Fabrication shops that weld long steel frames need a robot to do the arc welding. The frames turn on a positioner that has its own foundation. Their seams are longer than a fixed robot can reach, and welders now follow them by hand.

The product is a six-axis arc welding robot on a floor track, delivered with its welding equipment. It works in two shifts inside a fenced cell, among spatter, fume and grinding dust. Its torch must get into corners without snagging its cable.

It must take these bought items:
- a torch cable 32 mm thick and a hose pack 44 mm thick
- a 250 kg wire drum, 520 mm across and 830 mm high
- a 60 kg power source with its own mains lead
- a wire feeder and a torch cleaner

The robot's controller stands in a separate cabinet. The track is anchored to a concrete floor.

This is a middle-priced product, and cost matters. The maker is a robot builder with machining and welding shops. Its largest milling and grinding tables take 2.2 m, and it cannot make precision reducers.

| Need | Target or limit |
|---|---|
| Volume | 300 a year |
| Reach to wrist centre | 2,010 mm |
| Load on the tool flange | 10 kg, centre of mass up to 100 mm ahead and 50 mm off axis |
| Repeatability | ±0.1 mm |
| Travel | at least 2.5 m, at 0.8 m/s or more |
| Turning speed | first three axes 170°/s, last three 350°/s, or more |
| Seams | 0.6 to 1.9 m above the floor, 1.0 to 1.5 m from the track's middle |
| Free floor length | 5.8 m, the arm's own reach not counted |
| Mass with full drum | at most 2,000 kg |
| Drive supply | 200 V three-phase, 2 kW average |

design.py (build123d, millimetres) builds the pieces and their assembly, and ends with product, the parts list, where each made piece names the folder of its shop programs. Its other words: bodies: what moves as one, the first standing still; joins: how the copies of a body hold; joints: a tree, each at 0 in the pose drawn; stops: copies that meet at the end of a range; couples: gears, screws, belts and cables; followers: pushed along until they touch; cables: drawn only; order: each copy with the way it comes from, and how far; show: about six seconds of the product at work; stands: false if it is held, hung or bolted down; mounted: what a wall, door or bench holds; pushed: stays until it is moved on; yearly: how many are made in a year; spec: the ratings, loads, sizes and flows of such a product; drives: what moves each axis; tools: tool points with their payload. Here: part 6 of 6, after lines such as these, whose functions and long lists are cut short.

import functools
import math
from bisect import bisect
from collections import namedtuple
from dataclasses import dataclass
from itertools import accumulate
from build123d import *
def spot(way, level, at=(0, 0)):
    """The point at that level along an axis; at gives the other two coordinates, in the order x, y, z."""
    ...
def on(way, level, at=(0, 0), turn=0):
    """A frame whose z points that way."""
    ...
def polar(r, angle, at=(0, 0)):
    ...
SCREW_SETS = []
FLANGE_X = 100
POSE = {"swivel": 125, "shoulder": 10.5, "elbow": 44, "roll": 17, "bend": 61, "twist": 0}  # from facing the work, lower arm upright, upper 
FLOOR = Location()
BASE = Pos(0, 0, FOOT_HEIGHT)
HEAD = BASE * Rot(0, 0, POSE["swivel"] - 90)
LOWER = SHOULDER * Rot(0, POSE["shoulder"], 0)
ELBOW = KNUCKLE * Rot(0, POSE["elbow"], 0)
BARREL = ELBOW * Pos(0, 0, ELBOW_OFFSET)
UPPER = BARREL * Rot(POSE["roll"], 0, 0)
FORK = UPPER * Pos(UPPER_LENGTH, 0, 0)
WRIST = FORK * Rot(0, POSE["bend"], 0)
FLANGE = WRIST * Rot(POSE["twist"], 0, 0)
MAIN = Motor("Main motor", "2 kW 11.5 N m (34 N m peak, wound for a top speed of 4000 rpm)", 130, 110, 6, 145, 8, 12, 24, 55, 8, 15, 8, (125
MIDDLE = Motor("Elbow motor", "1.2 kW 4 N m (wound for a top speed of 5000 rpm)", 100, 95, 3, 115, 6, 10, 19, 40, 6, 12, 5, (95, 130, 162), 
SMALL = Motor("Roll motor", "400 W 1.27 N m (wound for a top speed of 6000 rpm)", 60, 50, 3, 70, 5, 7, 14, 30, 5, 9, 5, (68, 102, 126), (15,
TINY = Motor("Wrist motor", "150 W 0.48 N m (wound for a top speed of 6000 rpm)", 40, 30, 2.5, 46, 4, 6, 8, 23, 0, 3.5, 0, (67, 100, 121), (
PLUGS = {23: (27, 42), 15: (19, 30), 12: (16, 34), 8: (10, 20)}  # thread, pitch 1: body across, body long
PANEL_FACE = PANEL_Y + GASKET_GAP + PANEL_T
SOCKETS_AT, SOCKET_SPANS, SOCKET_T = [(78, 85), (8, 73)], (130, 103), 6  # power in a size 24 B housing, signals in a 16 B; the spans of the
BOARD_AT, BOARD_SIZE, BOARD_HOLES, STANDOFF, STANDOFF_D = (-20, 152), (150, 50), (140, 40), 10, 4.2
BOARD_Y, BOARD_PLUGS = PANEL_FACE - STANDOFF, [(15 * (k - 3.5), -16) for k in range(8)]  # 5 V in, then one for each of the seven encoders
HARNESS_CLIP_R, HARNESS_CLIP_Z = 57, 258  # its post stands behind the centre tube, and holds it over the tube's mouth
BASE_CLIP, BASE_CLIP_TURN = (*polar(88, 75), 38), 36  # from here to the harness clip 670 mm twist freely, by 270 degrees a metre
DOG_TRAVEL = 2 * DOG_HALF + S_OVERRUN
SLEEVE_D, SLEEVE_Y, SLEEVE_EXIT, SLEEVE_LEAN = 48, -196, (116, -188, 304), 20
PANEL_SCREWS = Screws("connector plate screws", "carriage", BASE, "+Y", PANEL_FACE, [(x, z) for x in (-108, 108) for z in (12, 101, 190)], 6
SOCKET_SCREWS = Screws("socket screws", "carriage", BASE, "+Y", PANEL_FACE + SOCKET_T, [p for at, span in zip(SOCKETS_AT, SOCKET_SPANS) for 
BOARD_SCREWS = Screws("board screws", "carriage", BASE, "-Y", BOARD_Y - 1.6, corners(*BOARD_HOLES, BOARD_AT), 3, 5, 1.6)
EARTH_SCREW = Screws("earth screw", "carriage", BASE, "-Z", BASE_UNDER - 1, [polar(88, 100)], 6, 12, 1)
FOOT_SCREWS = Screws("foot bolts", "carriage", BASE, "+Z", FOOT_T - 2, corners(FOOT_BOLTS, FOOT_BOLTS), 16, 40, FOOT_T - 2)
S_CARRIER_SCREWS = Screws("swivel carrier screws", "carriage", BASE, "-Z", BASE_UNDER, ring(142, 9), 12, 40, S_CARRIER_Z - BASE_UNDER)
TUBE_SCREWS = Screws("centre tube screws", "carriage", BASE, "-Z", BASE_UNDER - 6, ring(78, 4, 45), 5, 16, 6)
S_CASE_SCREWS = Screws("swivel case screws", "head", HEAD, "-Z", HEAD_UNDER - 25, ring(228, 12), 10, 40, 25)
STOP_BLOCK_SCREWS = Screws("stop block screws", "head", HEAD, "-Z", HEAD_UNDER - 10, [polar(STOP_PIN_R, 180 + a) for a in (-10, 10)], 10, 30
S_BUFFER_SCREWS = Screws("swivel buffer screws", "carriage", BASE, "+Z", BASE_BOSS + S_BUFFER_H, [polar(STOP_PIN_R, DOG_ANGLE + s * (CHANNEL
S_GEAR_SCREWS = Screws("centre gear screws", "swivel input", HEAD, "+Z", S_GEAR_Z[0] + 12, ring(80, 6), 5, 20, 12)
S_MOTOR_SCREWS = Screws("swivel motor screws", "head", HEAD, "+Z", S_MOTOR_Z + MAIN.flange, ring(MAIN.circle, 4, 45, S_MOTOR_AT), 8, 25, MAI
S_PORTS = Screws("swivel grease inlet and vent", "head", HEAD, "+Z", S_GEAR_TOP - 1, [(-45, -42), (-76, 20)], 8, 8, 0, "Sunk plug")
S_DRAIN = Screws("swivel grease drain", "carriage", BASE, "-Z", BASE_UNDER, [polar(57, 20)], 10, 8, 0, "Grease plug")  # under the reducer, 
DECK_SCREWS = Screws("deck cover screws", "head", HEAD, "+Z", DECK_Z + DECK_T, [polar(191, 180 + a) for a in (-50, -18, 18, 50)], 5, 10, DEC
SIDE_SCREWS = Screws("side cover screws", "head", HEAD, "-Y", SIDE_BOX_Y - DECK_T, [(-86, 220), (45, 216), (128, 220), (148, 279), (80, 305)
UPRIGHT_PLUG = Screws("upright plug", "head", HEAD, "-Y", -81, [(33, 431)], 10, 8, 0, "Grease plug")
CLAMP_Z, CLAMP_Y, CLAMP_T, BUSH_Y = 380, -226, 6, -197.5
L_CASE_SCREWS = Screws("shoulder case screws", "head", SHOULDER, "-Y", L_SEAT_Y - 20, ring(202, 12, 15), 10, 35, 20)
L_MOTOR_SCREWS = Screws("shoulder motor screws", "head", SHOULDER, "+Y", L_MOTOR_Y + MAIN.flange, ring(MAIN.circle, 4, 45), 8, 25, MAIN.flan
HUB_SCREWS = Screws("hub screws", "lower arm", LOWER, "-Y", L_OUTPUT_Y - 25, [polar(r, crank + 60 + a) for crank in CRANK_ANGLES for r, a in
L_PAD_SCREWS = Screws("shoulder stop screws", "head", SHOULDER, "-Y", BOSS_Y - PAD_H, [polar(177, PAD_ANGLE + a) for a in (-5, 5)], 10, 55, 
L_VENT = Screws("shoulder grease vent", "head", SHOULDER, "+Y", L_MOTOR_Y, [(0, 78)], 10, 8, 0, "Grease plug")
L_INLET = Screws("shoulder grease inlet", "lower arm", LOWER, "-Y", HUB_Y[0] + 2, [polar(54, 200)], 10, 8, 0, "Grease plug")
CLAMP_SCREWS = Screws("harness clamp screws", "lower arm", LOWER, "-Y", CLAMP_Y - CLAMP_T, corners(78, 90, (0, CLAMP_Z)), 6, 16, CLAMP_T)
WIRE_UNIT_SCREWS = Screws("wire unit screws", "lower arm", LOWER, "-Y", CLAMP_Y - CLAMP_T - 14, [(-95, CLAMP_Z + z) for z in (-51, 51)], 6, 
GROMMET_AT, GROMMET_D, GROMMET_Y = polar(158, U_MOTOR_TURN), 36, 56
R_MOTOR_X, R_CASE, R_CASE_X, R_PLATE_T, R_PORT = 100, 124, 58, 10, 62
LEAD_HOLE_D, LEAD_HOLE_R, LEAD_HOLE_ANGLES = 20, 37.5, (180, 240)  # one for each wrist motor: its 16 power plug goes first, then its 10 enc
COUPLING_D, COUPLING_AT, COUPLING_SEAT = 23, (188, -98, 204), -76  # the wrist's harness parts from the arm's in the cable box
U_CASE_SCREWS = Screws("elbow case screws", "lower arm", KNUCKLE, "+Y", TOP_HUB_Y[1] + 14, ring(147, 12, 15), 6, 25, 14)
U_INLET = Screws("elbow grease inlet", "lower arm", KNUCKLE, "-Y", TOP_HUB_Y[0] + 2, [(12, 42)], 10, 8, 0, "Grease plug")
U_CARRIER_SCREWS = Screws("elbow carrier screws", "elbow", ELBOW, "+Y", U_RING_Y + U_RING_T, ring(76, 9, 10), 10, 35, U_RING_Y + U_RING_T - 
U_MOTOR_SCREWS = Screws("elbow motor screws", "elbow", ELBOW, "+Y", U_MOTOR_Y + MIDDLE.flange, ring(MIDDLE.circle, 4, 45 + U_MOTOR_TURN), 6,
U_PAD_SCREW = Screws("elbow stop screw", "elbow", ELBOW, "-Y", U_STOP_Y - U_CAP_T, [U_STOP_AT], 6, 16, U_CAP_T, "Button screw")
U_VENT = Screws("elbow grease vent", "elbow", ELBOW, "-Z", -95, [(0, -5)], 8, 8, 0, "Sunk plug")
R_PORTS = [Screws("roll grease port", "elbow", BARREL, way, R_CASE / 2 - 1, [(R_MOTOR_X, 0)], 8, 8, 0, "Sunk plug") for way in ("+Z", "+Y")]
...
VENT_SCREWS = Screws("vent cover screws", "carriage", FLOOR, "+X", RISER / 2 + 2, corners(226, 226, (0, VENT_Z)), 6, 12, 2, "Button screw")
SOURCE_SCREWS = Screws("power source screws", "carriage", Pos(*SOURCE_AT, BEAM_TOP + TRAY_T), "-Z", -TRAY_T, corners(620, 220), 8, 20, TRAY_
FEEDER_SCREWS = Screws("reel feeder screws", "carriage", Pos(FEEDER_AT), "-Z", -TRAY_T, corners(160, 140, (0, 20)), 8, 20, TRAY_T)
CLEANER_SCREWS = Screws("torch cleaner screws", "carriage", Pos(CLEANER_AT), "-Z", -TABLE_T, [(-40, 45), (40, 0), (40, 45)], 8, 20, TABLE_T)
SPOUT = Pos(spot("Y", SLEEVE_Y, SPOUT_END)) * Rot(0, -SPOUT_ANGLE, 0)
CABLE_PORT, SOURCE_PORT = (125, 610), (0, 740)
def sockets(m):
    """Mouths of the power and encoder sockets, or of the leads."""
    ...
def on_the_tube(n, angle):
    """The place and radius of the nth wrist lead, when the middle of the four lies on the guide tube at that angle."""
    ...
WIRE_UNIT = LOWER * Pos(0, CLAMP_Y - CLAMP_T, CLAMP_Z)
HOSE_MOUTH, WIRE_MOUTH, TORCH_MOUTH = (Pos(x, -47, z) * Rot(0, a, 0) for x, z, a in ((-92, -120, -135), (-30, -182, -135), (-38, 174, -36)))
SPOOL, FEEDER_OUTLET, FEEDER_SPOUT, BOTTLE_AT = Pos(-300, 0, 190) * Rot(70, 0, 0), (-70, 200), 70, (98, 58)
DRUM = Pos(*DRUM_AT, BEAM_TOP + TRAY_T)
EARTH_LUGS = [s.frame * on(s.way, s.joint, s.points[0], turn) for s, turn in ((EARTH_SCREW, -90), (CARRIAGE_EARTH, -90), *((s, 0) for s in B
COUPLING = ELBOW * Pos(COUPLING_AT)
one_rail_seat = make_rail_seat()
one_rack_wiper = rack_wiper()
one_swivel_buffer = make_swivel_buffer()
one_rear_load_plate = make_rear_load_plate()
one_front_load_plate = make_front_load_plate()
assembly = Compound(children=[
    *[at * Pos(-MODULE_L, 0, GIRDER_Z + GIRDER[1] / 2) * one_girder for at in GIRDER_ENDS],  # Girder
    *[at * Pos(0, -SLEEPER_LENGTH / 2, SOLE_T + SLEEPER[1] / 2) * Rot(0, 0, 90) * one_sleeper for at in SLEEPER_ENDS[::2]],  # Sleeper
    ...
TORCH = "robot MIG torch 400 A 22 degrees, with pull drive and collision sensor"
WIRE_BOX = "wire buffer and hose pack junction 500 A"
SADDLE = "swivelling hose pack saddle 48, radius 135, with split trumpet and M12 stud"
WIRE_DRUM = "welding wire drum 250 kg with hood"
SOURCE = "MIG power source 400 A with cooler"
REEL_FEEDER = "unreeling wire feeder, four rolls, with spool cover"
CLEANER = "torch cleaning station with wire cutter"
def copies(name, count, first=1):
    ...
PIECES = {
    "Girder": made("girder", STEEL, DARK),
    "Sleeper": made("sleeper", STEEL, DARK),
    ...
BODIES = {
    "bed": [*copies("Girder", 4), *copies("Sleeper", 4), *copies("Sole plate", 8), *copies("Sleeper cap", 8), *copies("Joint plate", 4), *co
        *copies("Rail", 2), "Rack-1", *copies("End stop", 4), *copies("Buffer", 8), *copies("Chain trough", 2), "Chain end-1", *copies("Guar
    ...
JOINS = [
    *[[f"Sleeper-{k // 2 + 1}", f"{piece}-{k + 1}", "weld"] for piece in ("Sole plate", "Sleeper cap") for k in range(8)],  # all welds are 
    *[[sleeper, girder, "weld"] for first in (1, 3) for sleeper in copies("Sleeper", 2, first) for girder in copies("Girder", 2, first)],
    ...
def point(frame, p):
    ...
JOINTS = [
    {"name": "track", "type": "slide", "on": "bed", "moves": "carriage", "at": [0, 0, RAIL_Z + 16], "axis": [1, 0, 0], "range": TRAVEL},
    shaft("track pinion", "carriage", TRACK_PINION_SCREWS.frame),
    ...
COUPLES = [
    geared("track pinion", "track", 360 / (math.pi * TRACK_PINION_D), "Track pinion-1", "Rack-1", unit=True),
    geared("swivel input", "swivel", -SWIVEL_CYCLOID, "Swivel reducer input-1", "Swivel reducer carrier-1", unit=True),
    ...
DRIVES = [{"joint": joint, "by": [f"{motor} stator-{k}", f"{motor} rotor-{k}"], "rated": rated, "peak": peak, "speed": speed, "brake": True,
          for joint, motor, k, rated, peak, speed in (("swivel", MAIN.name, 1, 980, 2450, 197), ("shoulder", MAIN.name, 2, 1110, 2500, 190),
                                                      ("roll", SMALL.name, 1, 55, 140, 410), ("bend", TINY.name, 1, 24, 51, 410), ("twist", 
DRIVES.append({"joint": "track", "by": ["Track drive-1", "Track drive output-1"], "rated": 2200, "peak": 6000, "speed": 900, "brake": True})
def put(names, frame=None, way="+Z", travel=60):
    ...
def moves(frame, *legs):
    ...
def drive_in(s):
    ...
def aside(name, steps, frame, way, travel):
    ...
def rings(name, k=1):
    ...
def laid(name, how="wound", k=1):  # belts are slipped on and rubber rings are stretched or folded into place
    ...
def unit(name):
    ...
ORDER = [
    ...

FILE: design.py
    *aside("twist shaft", [put("Twist shaft"), put(rings("Small bearing", 2), WRIST, "-X"), put("Bearing spacer", WRIST, "-X"), put(rings("Twist shaft bearing"), WRIST, "-X"), put("Gear shim", WRIST, "-X")], WRIST, "+X", 80),
    drive_in(SPACER_SCREW), {"put": ["Twist bevel gear-1"], "path": moves(WRIST, (-18, 0, 0), (0, -80, 0))}, drive_in(T_BEVEL_SCREW),
    *aside("tool flange", [put("Tool flange"), put("Tool dowel", WRIST, "+X"),  # pressed into the bare flange, so that no bearing takes the force
                           put(rings("Flange bearing"), WRIST, "+X"), put("Flange shim", WRIST, "+X"), put("Flange ring", WRIST, "+X")], WRIST, "+X", 60),
    put("Wrist cap", WRIST, "+X"), drive_in(CAP_SCREWS), put("Flange seal", WRIST, "+X"),
    *aside("trunnion", [put("Trunnion"), put("Bevel shaft seal", T_INPUT, "-Z"),
                        *aside("bevel shaft", [put("Bevel shaft"), put(rings("Small bearing"), T_INPUT, "-Z")], T_INPUT, "+Z", 60), put(rings("Bevel shaft bearing"), T_INPUT, "-Z"),
                        put("Pinion shim-2", T_INPUT, "-Z"), put("Twist bevel pinion", T_INPUT, "-Z"), drive_in(T_PINION_SCREW)], FORK, "-Y", 60),
    drive_in(TRUNNION_SCREWS), put("Twist pulley", FORK, "-Y"), drive_in(T_PULLEY_SCREWS), laid("Bend belt"), laid("Twist belt"),
    # the covers
    *[step for k, (way, side) in enumerate(zip(SIDES, ("Left", "Right"))) for step in (
        put(f"Prong gasket-{k + 1}", FORK, way), put(f"{side} prong cover", FORK, way), drive_in(PRONG_SCREWS[way]), put(f"Arm cover-{k + 1}", FORK, way), drive_in(ARM_COVER_SCREWS[way]))],
    put("Elbow cover", ELBOW, "-Y"), drive_in(ELBOW_COVER_SCREWS), put("Side cover", HEAD, "-Y"), drive_in(SIDE_SCREWS), put("Blanking plug", HEAD, "-Y"),
    *aside("deck cover", [put("Deck cover"), put("Harness hood", HEAD)], HEAD, "+Z", 40), drive_in(DECK_SCREWS),
    # welding equipment
    put(unit(SADDLE), FLOOR), put("Harness bush", LOWER, "-Y"), put("Wire unit plate", LOWER, "-Y"), drive_in(CLAMP_SCREWS), put(unit(WIRE_BOX), LOWER, "-Y"), drive_in(WIRE_UNIT_SCREWS),
    put("Torch adapter", FLANGE, "+X"), drive_in(ADAPTER_SCREWS), put(unit(TORCH), FLANGE, "+X"), drive_in(TORCH_SCREWS),
    put(unit(SOURCE), FLOOR), drive_in(SOURCE_SCREWS), put(unit(REEL_FEEDER), FLOOR), drive_in(FEEDER_SCREWS), put(unit(CLEANER), FLOOR, "+X", 200), drive_in(CLEANER_SCREWS),
    put("Air valve", FLOOR, "+X"), drive_in(VALVE_SCREWS),
    {"put": unit(WIRE_DRUM), "path": [[0, 0, 24], [300, -700, 0]]}, laid("Drum strap", "tied"),
]

# ---------------------------------------------------------------- cables


def along(body, frame, *points):
    return [(body, (frame * Pos(*p)).position) for p in points]


def headings(stations):
    legs = [(b[1] - a[1]).normalized() for a, b in zip(stations, stations[1:])]
    return [(a + b).normalized() for a, b in zip(legs[:1] + legs, legs + legs[-1:])]


def lane(stations, offset):
    """The stations of a bundle, moved sideways to one cable's place in it."""
    side, out = Vector(1, 0, 0), []
    for (body, p), ahead in zip(stations, headings(stations)):
        side = (side - ahead * side.dot(ahead)).normalized()
        out.append((body, p + side * offset[0] + ahead.cross(side) * offset[1]))
    return out


def cable(d, stations, finish="black rubber"):
    return {"d": d, "finish": finish, "through": [[body, [round(v, 2) for v in p], [round(v, 4) for v in ahead]] for (body, p), ahead in zip(stations, headings(stations))]}


def from_base(sizes, lanes, trunk, ends):
    """A power and an encoder cable, from the sockets on the base along the trunk."""
    return [cable(d, along("carriage", BASE * on("-Y", PANEL_FACE, at) * Pos(*offset), (0, 0, 14), (0, 0, 40)) + lane(SWIVEL_WAY + trunk, offset) + end, finish)
            for d, offset, end, at, finish in zip(sizes, lanes, ends, SOCKETS_AT, SHEATHS)]


def motor_cables(m, body, frame, sizes, lanes, trunk, branches):
    return from_base(sizes, lanes, trunk, [along(body, frame * socket, *branch, (0, 0, PLUGS[size][1] + 2 * d), (0, 0, PLUGS[size][1])) for d, branch, socket, size in zip(sizes, branches, sockets(m), m.plugs)])


def wrist_cables(k, way, lanes, approaches, branches):
    """A wrist motor's cables come in three lengths: to the coupling in the elbow, on to its twin socket, and its own leads."""
    length, twin, pins, hole = PLUGS[COUPLING_D][1], TWIN_SCREWS[k].frame, COUPLING_LANES[k], LEAD_HOLE_ANGLES[k]
    out = from_base(WRIST_LEADS, lanes, ARM_WAY[:-1], [along("elbow", COUPLING * Pos(*offset), (30, -76, 18), (20, -52, 52), (8, -22, 61), (1, -4, 53), (0, 0, length)) for offset in pins])
    for n, d, offset, beside, approach, branch, mouth, (size, (y, z)), finish in zip((2 * k, 2 * k + 1), WRIST_LEADS, pins, (2, -2.5), approaches, branches, sockets(TINY), TWIN_MOUTHS.items(), SHEATHS):
        tail, lying = -TWIN_T / 2 - PLUGS[size][1], [(x, *on_the_tube(n, angle)[:2]) for x, angle in ((TWIN_X[k] + 68, TIE_ANGLE), (TWIN_X[k] + 76, TIE_ANGLE), *TUBE_WAY)]
        through_the_shaft = [(x - beside * (a > 10), *polar(LEAD_HOLE_R + r + beside, hole - a)) for x, r, a in (*[(226, 16, 95)] * k, (240, 9, 36), (264, 0, 2), (280, 0, 0), (322, 0, 0), (336, 0, 0))]
        out += [cable(d, along("elbow", COUPLING * Pos(*offset), (0, 0, -length), (4, 0, -52), (16, 0, -56)) + lane(ROLL_WAY, offset)
                      + along("upper arm", UPPER, *through_the_shaft) + along("upper arm", twin, *approach, (tail - 6, y, z), (tail, y, z)), finish),
                cable(d, along("upper arm", twin, (TWIN_T / 2, y, z), (16, y + 1, z), (52, lying[0][1] - 4, lying[0][2] - 1)) + along("upper arm", UPPER, *lying)
                      + along("upper arm", FORK * Pos(0, lying[-1][1], 0), (-348, 0, 30.5), (-343, 0, 43), (-343, 0, 59))
                      + along("upper arm", MOTOR_SEATS[way] * mouth, *branch, (0, 0, 26), (0, 0, 0)), finish)]
    return out


def hose_bend(centre, y, *angles):
    return [spot("Y", y, polar(HOSE_BEND, a, centre)) for a in angles]


def chain_way(y):
    """From the chain's fixed end round its loop to its end under the carriage."""
    (fixed, low), (towed, high) = ((p.X, p.Z) for p in ((at * Pos(0, 0, CHAIN_FOOT + CHAIN_OUTSIDE[1] / 2)).position for at in CHAIN_ENDS.values()))
    loop = [spot("Y", y, polar((high - low) / 2, a, (CHAIN_LOOP_X, (high + low) / 2))) for a in (270, 225, 180, 135, 90)]
    return along("bed", FLOOR, (fixed, y, low), (CHAIN_LOOP_X + 100, y, low), loop[0]) + along("carriage", FLOOR, *loop[1:], (CHAIN_LOOP_X + 100, y, high), (towed, y, high))


def chained(name, stations, finish="black rubber"):
    """A line from the controller's end of the track, in its lane of the chain and up into the riser."""
    before = list(LINES.values())[:list(LINES).index(name)]
    y = CHAIN_Y - CHAIN_INSIDE[0] / 2 + sum(before) + len(before) + 1.5 + LINES[name] / 2
    way = chain_way(y)
    low, high = way[0][1].Z, way[-1][1].Z
    return cable(LINES[name], along("bed", FLOOR, (TRACK_END, y, low)) + way + along("carriage", FLOOR, (-225, y, high), (-170, y, high + 22), (-146, y, high + 78)) + stations, finish)


def out_of_the_riser(x, y, z=0):
    """Past the track drive, and through that place in the back wall's port."""
    return along("carriage", Pos(x - CABLE_PORT[0], 0, z + CABLE_PORT[1]), (0, y, -22), (0, 70, 0), (0, RISER / 2 - 20, 0), (0, RISER / 2 + 30, 0))


SHEATHS, EARTH = ("black rubber", "dark grey plastic"), "green plastic"
SLEEVE_START = HEAD * Pos(SLEEVE_EXIT) * Rot(0, SLEEVE_LEAN, 0)
SWIVEL_WAY = (along("carriage", BASE, (22, 226, 60), (-14, 166, 42), (-17, 124, 38)) + along("carriage", BASE * Pos(BASE_CLIP) * Rot(0, 0, -BASE_CLIP_TURN), (-30, 0, 0), (-10, 0, 0), (10, 0, 0), (30, 0, 0))
              + along("carriage", BASE, (104, 20, 37), (142, -48, 35), (114, -114, 32), (42, -132, 32), (4, -84, 30), (0, -44, 30), (0, -13, 43), (0, 0, 74), (0, 0, 120))
              + along("head", HEAD, *((0, 0, HARNESS_CLIP_Z + z) for z in (-30, -10, 4, 10))))
# Above its clamp the sleeve bows out from the hub: it is 640 long, and needs 605 with the arm stretched.
SLEEVE = (along("head", SLEEVE_START, (0, 0, -10), (0, 0, 20))
          + along("lower arm", LOWER, (45, -195, 0), (25, SLEEVE_Y, 150), (0, BUSH_Y, CLAMP_Z - 66), (0, BUSH_Y, CLAMP_Z), (0, BUSH_Y, CLAMP_Z + 66), (-30, -204, 610), (-38, -238, 692), (2, -266, 748), (68, -250, 762))
          + along("elbow", ELBOW * SPOUT, (-45, -3, 0), (0, 0, 0), (40, 0, 0)))
ARM_WAY = (along("head", HEAD, (-3, -1, 286), (-16, -3, 304), (-44, -6, 314), (-82, -7, 309), (-122, -14, 284), (-138, -58, 250), (-105, -110, 247), (-55, -160, 247), (50, -186, 246), (96, -188, 262)) + SLEEVE
           + along("elbow", ELBOW, (200, -182, 180), (212, -148, 186)))
ROLL_WAY = (along("elbow", BARREL, (219, -88, -32), (221, -66, -22), (218, -46, -28), (216, 0, -54), (218, 38, -38), (220, 54, 0))
            + along("upper arm", UPPER, (228, 0, 54)))
# Where each motor's power and encoder cable lie in the bundle, touching each other.
LANES = {"swivel": ((6.3, 5.2), (10, -1.7)), "shoulder": ((-0.6, -8.2), (7.3, -7.2)), "elbow": ((-8.3, -2.5), (-8.9, 4.9)),
         "roll": ((0, 10.2), (-2, -0.6)), "bend": ((2.7, -1.3), (-0.4, 3.1)), "twist": ((-5.5, 9.2), (-3.9, 5))}
COUPLING_LANES = (((-2.6, 2.6), (2.4, 2.4)), ((2.6, -2.6), (-2.4, -2.4)))
TUBE_WAY = ((TIE_X + 6, TIE_ANGLE), (660, 145), (684, 116), (708, 94), (722, 90))  # along the guide tube and round to its top
FEEDER, SOURCE_TOP = Pos(FEEDER_AT), SOURCE_SCREWS.frame * Pos(0, 0, 640)
BOARD = BASE * on("-Y", BOARD_Y, BOARD_AT)
TRACK_END, CHAIN_LOOP_X = TRACK_X + TRACK_LENGTH, -520
LINES = {"mains": 18, "work return": 16, "gas": 10, "welding interface": 8, "collision sensor": 6, "earth": 4, "track power": 12, "track encoder": 6, "cleaner lead": 8, "cleaner air": 8, "arm power": 20, "arm signals": 20}
TO_THE_CLEANER = {z: out_of_the_riser(x, y, z) + along("carriage", FLOOR, (-40, 290, 660 + z), (200, 280, 720 + z), (560, 284, 800 + z)) for x, y, z in ((46, -20, -14), (32, -10, 14))}

CABLES = [
    *motor_cables(MAIN, "head", S_MOTOR, (10, 6), LANES["swivel"], [], ([(20, -39, 112), (15, -29, 98), (6, -12, 87), (1, -2, 73)], [])),
    *motor_cables(MAIN, "head", L_MOTOR, (10, 6), LANES["shoulder"], along("head", HEAD, (-1, -1, 300), (-12, -12, 356), (-30, -6, 440)), ([(44, 14, 122), (10, 2, 92)], [(26, 10, 88), (5, 2, 64)])),
    *motor_cables(MIDDLE, "elbow", U_MOTOR, (9, 6), LANES["elbow"], ARM_WAY + along("elbow", ELBOW, (242, -90, 184), (242, -40, 170), (230, -4, 134), (200, 0, 104), (156, 4, 86), (GROMMET_AT[0], 30, GROMMET_AT[1])),
                  ([(-11, 52, 101), (-4, 12, 90)], [(3, 52, 101), (1, 12, 84)])),
    *motor_cables(SMALL, "elbow", R_MOTOR, (6, 4), LANES["roll"], ARM_WAY, ([(-91, 38, -8), (-51, 38, -4), (-26, 33, 28), (-3, 18, 54)], [(-73, 31, -8), (-33, 31, -4), (-9, 31, 18), (0, 16, 39)])),
    *wrist_cables(0, "+Y", LANES["bend"], ([(-86, -39, 3), (-66, -48, 6)], [(-80, -38, -4), (-56, -48, -8)]),
                  ([(-48, -29, 15), (-28, -30, 34), (-6, -28, 46), (1, -12, 47)], [(-48, -16, 9), (-26, -17, 28), (-8, -15, 39), (0, -6, 41)])),
    *wrist_cables(1, "-Y", LANES["twist"], ([(-150, -26, -23), (-100, -37, -14), (-76, -50, -8)], [(-150, -20, -25), (-96, -31, -19), (-68, -44, -15)]),
                  ([(-106, 16, 5), (-90, 16, 16), (-40, 17, 36), (-12, 16, 42), (-1, 7, 41)], [(-106, 29, 11), (-90, 29, 22), (-40, 30, 42), (-8, 28, 47), (1, 13, 45)])),
    *[cable(3, along("carriage", BOARD, (x, y, 8), (x, y, 22)) + along("carriage", BASE * on("-Y", PANEL_FACE, SOCKETS_AT[1]), (x / 4, 28, 30), (x / 4, 28, 14)), "red plastic") for x, y in BOARD_PLUGS[:-1]],
    cable(3, along("carriage", BOARD, (*BOARD_PLUGS[-1], 8), (*BOARD_PLUGS[-1], 22)) + along("carriage", BASE, (10, 290, 105), (-45, 220, 55), (-55, 120, 40), (-55, 50, 5), (-20, 20, -70))
          + along("carriage", TRACK_DRIVE, (70, -85, 275), (82, -50, 268), (82, -25, 268)), "red plastic"),  # supply and back-up of the track's encoder
    cable(SLEEVE_D, SLEEVE, "#85827a plastic"),
    *[cable(CHAIN_OUTSIDE[1], chain_way(CHAIN_Y + k * (CHAIN_OUTSIDE[0] - CHAIN_OUTSIDE[1]) / 2), "black plastic") for k in (-1, 0, 1)],  # the closed links of the energy chain
    cable(4, along("carriage", BASE * on("-Y", PANEL_FACE, SOCKETS_AT[0]), (0, -44, 14), (0, -44, 40)) + along("carriage", BASE, (-10, 180, 62)) + along("carriage", EARTH_LUGS[0], (34, 0, 4), (20, 0, 3)), EARTH),
    chained("earth", along("carriage", FLOOR, (-100, -64, 575), (60, -64, 570), (140, -50, 545)) + along("carriage", EARTH_LUGS[1], (40, 0, 4), (20, 0, 3)), EARTH),
    *[cable(4, along("bed", FLOOR, *((x, y, GIRDER_Z + 6) for x in (TRACK_END, TRACK_MID + 280, TRACK_MID + 250)), (TRACK_MID + 90, y, 200)) + along("bed", lug, (40, 0, 4), (20, 0, 3)), EARTH)
      for lug, y in zip(EARTH_LUGS[2:], (CHAIN_Y - 40, CHAIN_Y + 82))],  # one to each module of the bed
    *[chained(name, along("carriage", FLOOR, (-130, y - 30, 680), (-170, y, SOURCE_PORT[1]), (-280, y, SOURCE_PORT[1]), (-900, 130 + y, 760), (-1260 + y, 150 + y, 760))
              + along("carriage", SOURCE_SCREWS.frame, (-490 + y, -110, 10), (-430, 2 * y, 120), (-352, 2 * y, 120)))
      for name, y in (("mains", -40), ("work return", -20), ("gas", -4), ("welding interface", 8), ("collision sensor", 18))],
    *[chained(name, along("carriage", TRACK_DRIVE, (-100, -170, 150), (x, -130, 235), (x, -70, 248), (x, -25, 248))) for name, x in (("track power", 70), ("track encoder", 83))],
    *[chained(name, out_of_the_riser(x, y) + along("carriage", FLOOR, (x - 70, 415, 680), (at[0] - 10, 540, 880)) + along("carriage", BASE * on("+Y", PANEL_FACE, at), (0, 12, 150), (0, 0, 102)))
      for name, at, x, y in zip(("arm power", "arm signals"), SOCKETS_AT, (0, -30), (-4, 14))],
    chained("cleaner lead", TO_THE_CLEANER[-14] + along("carriage", Pos(CLEANER_AT), (-45, 86, -60), (-45, 86, 0))),
    chained("cleaner air", TO_THE_CLEANER[14] + along("carriage", VALVE_SCREWS.frame, (-50, 44, 52), (-15, 44, 52))),
    cable(8, along("carriage", VALVE_SCREWS.frame, (0, 44, 72), (0, 48, 95)) + along("carriage", Pos(CLEANER_AT), (-45, 114, -40), (-45, 114, 0))),
    cable(4, along("carriage", VALVE_SCREWS.frame, (0, 60, 60), (0, 85, 64)) + along("carriage", Pos(CLEANER_AT), (-45, 138, -60), (-45, 140, 0))),  # the cleaner switches the valve's coil
    cable(HOSE_D, along("carriage", SOURCE_TOP, *hose_bend((356, -420 - HOSE_BEND), 60, 90, 80, 60, 40, 20, 5, -5))
          + along("carriage", BASE * Pos(-335, 635, -450) * Rot(0, 0, 70), *hose_bend((0, 0), 0, *range(170, 371, 20)))
          + along("hose guide", HOSE_GUIDE * Pos(0, 0, HOSE_GUIDE_H), (HOSE_BEND, 0, -HOSE_BEND - 50), *hose_bend((0, -HOSE_BEND), 0, 5, 25, 45, 65, 85), (-70, 0, 0), (-286, 20, 0))
          + along("head", HEAD, (-83, -206, 606), (-41, -263, 669)) + along("lower arm", WIRE_UNIT * HOSE_MOUTH, (0, 1, 45), (0, 0, 29))),  # hose pack, with one hanging loop for swivel and shoulder
    cable(32, along("lower arm", WIRE_UNIT * TORCH_MOUTH, (0, 0, 195), (0, 0, 270)) + along("lower arm", LOWER, (-280, -225, 832), (-285, -110, 832), (-206, 10, 827))
          + along("elbow", BARREL, (-108, 92, -168), (-50, 70, -72), (2, 16, -12), (R_CASE_X, 0, 0))
          + along("upper arm", FORK, (-900, 0, 0), (-200, 0, 0), (-70, 0, 0)) + along("flange", FLANGE, (50, 0, 0), (ADAPTER_X + 20, 0, 0))),  # torch cable
    cable(6, along("lower arm", WIRE_UNIT * TORCH_MOUTH, (-52, 0, 8), (-72, 0, 80), (-50, 0, 150), (-20, 0, 160))),  # pull drive and collision sensor
    cable(12, along("carriage", FEEDER, (125 + FEEDER_SPOUT, *FEEDER_OUTLET), (280, -70, 185), (450, -80, 0), (480, -110, -260)) + along("head", HEAD, (-190, 0, 520), (-170, -110, 400), (-90, -190, 400))
          + along("lower arm", WIRE_UNIT * WIRE_MOUTH, (0, 0, 170), (0, 0, 99))),  # wire conduit
    cable(12, along("carriage", DRUM * Pos(0, 0, DRUM_H), (0, 0, 385), (-10, 0, 430), (-110, 0, 485), (-260, 50, 460), (-200, 100, 410)) + along("carriage", FEEDER, (-30, -210, 135), (0, -154, 140))),  # from the drum to the feeder
    cable(8, along("carriage", FEEDER, (125, 60, 150), (250, 70, 130), (350, 110, -60), (300, 110, -300)) + along("carriage", SOURCE_TOP, (130, 0, 110), (80, 0, 70))),  # feeder control
]



def pose(seconds, track, saddle=28, **angles):
    return {"move": {"track": track, "hose guide": saddle, **{name: angle - POSE[name] for name, angle in angles.items()}}, "seconds": seconds}


SHOW = [
    pose(0.7, 0, 0, shoulder=-5, elbow=12),
    pose(1.1, 200, swivel=0, roll=0, bend=45, twist=45),
    pose(0.7, 200, shoulder=32, elbow=12),
    {**pose(2.2, 1700), "steady": True},
    pose(0.9, 1800, swivel=10, shoulder=42, elbow=0, roll=-40, bend=62, twist=-120),
    pose(0.7, 1800, shoulder=10, elbow=5, roll=0, twist=0),
]


product = {
    "name": "Six-axis arc welding robot on a floor track",
    "yearly": 300,  # of this arm with track and welding package
    "pieces": PIECES,

    "bodies": {body: names + [c for s in SCREW_SETS if s.body == body for c in s.copies] for body, names in BODIES.items()},
    "joins": JOINS,
    "joints": JOINTS,
    "stops": [{"joint": "track", "at": at, "between": [f"Striker plate-{2 * k + 1}", f"Buffer-{4 * k + 1}"]} for k, at in enumerate(TRAVEL)]
             + [{"joint": "swivel dog", "at": at, "between": ["Stop dog-1", f"Swivel buffer-{k + 1}"]} for k, at in enumerate((DOG_TRAVEL, -DOG_TRAVEL))],
    "followers": [{"joint": "swivel dog", "between": ["Stop dog-1", "Stop block-1"], "pushed": True}],
    "couples": COUPLES,
    "drives": DRIVES,
    "tools": [{"on": "Tool flange-1", "at": point(FLANGE, (FLANGE_X, 0, 0)), "payload_kg": 10}],
    # The controller stands in its own cabinet. Its rails come through the energy chain to the two sockets on the base:
    #   motor power  200 V three-phase, 2 kVA, one amplifier an axis behind two contactors, which the stop buttons and the collision sensor open
    #   brakes       24 V 4 A, one output an axis; a brake holds when its output is off
    #   encoders     5 V 1.5 A, one serial input an axis; with the controller off, the battery board's 3.6 V cell keeps their turn counts
    #   axis    steady A   peak A, 3 s   power and brake cable      its poles at the base   encoder cable
    #   track      10          28        12 mm, 4 x 2.5 + 2 x 0.75   none                    6 mm, three pairs, and a lead from the battery board
    #   swivel     14          42        10 mm, 4 x 2.5 + 2 x 0.5    3 x 70 A, 2 x 10 A      6 mm
    #   shoulder   14          32        10 mm, 4 x 2.5 + 2 x 0.5    3 x 70 A, 2 x 10 A      6 mm
    #   elbow       8          24         9 mm, 4 x 1.5 + 2 x 0.5    3 x 40 A, 2 x 10 A      6 mm
    #   roll        3           9         6 mm, 6 x 0.5              5 x 10 A                4 mm
    #   bend        2           6         5 mm, 6 x 0.34             5 x 10 A                4 mm
    #   twist       2           6         5 mm, 6 x 0.34             5 x 10 A                4 mm
    # Each amplifier trips on overload. No power plug fits an encoder's socket. Every motor cable has an earth core, and base, carriage and both modules of the bed have earth screws of their own.
    # The power source has its own 400 V 32 A lead, work return and gas hose through the chain, and the cleaner its 24 V and air.
    # The welding interface, a fieldbus lead, starts and stops arc, wire and gas, and reports that the arc has struck.
    # Welding current, gas and the leads of pull drive and collision sensor run in hose pack and torch cable. At the power source
    # the sensor's two break contacts go on in a lead of their own, through the chain to the contactors' stop circuit.
    "cables": CABLES,
    "order": ORDER,
    "show": SHOW,
    "spec": {"grams": 1000 * (280 + 960 + 300 + 260 + 90), "volts": 200, "watts": 2000},
    "stands": False,
    "mounted": copies("Sole plate", 8),  # anchored in a fenced cell, whose gate is in the stop circuit
}
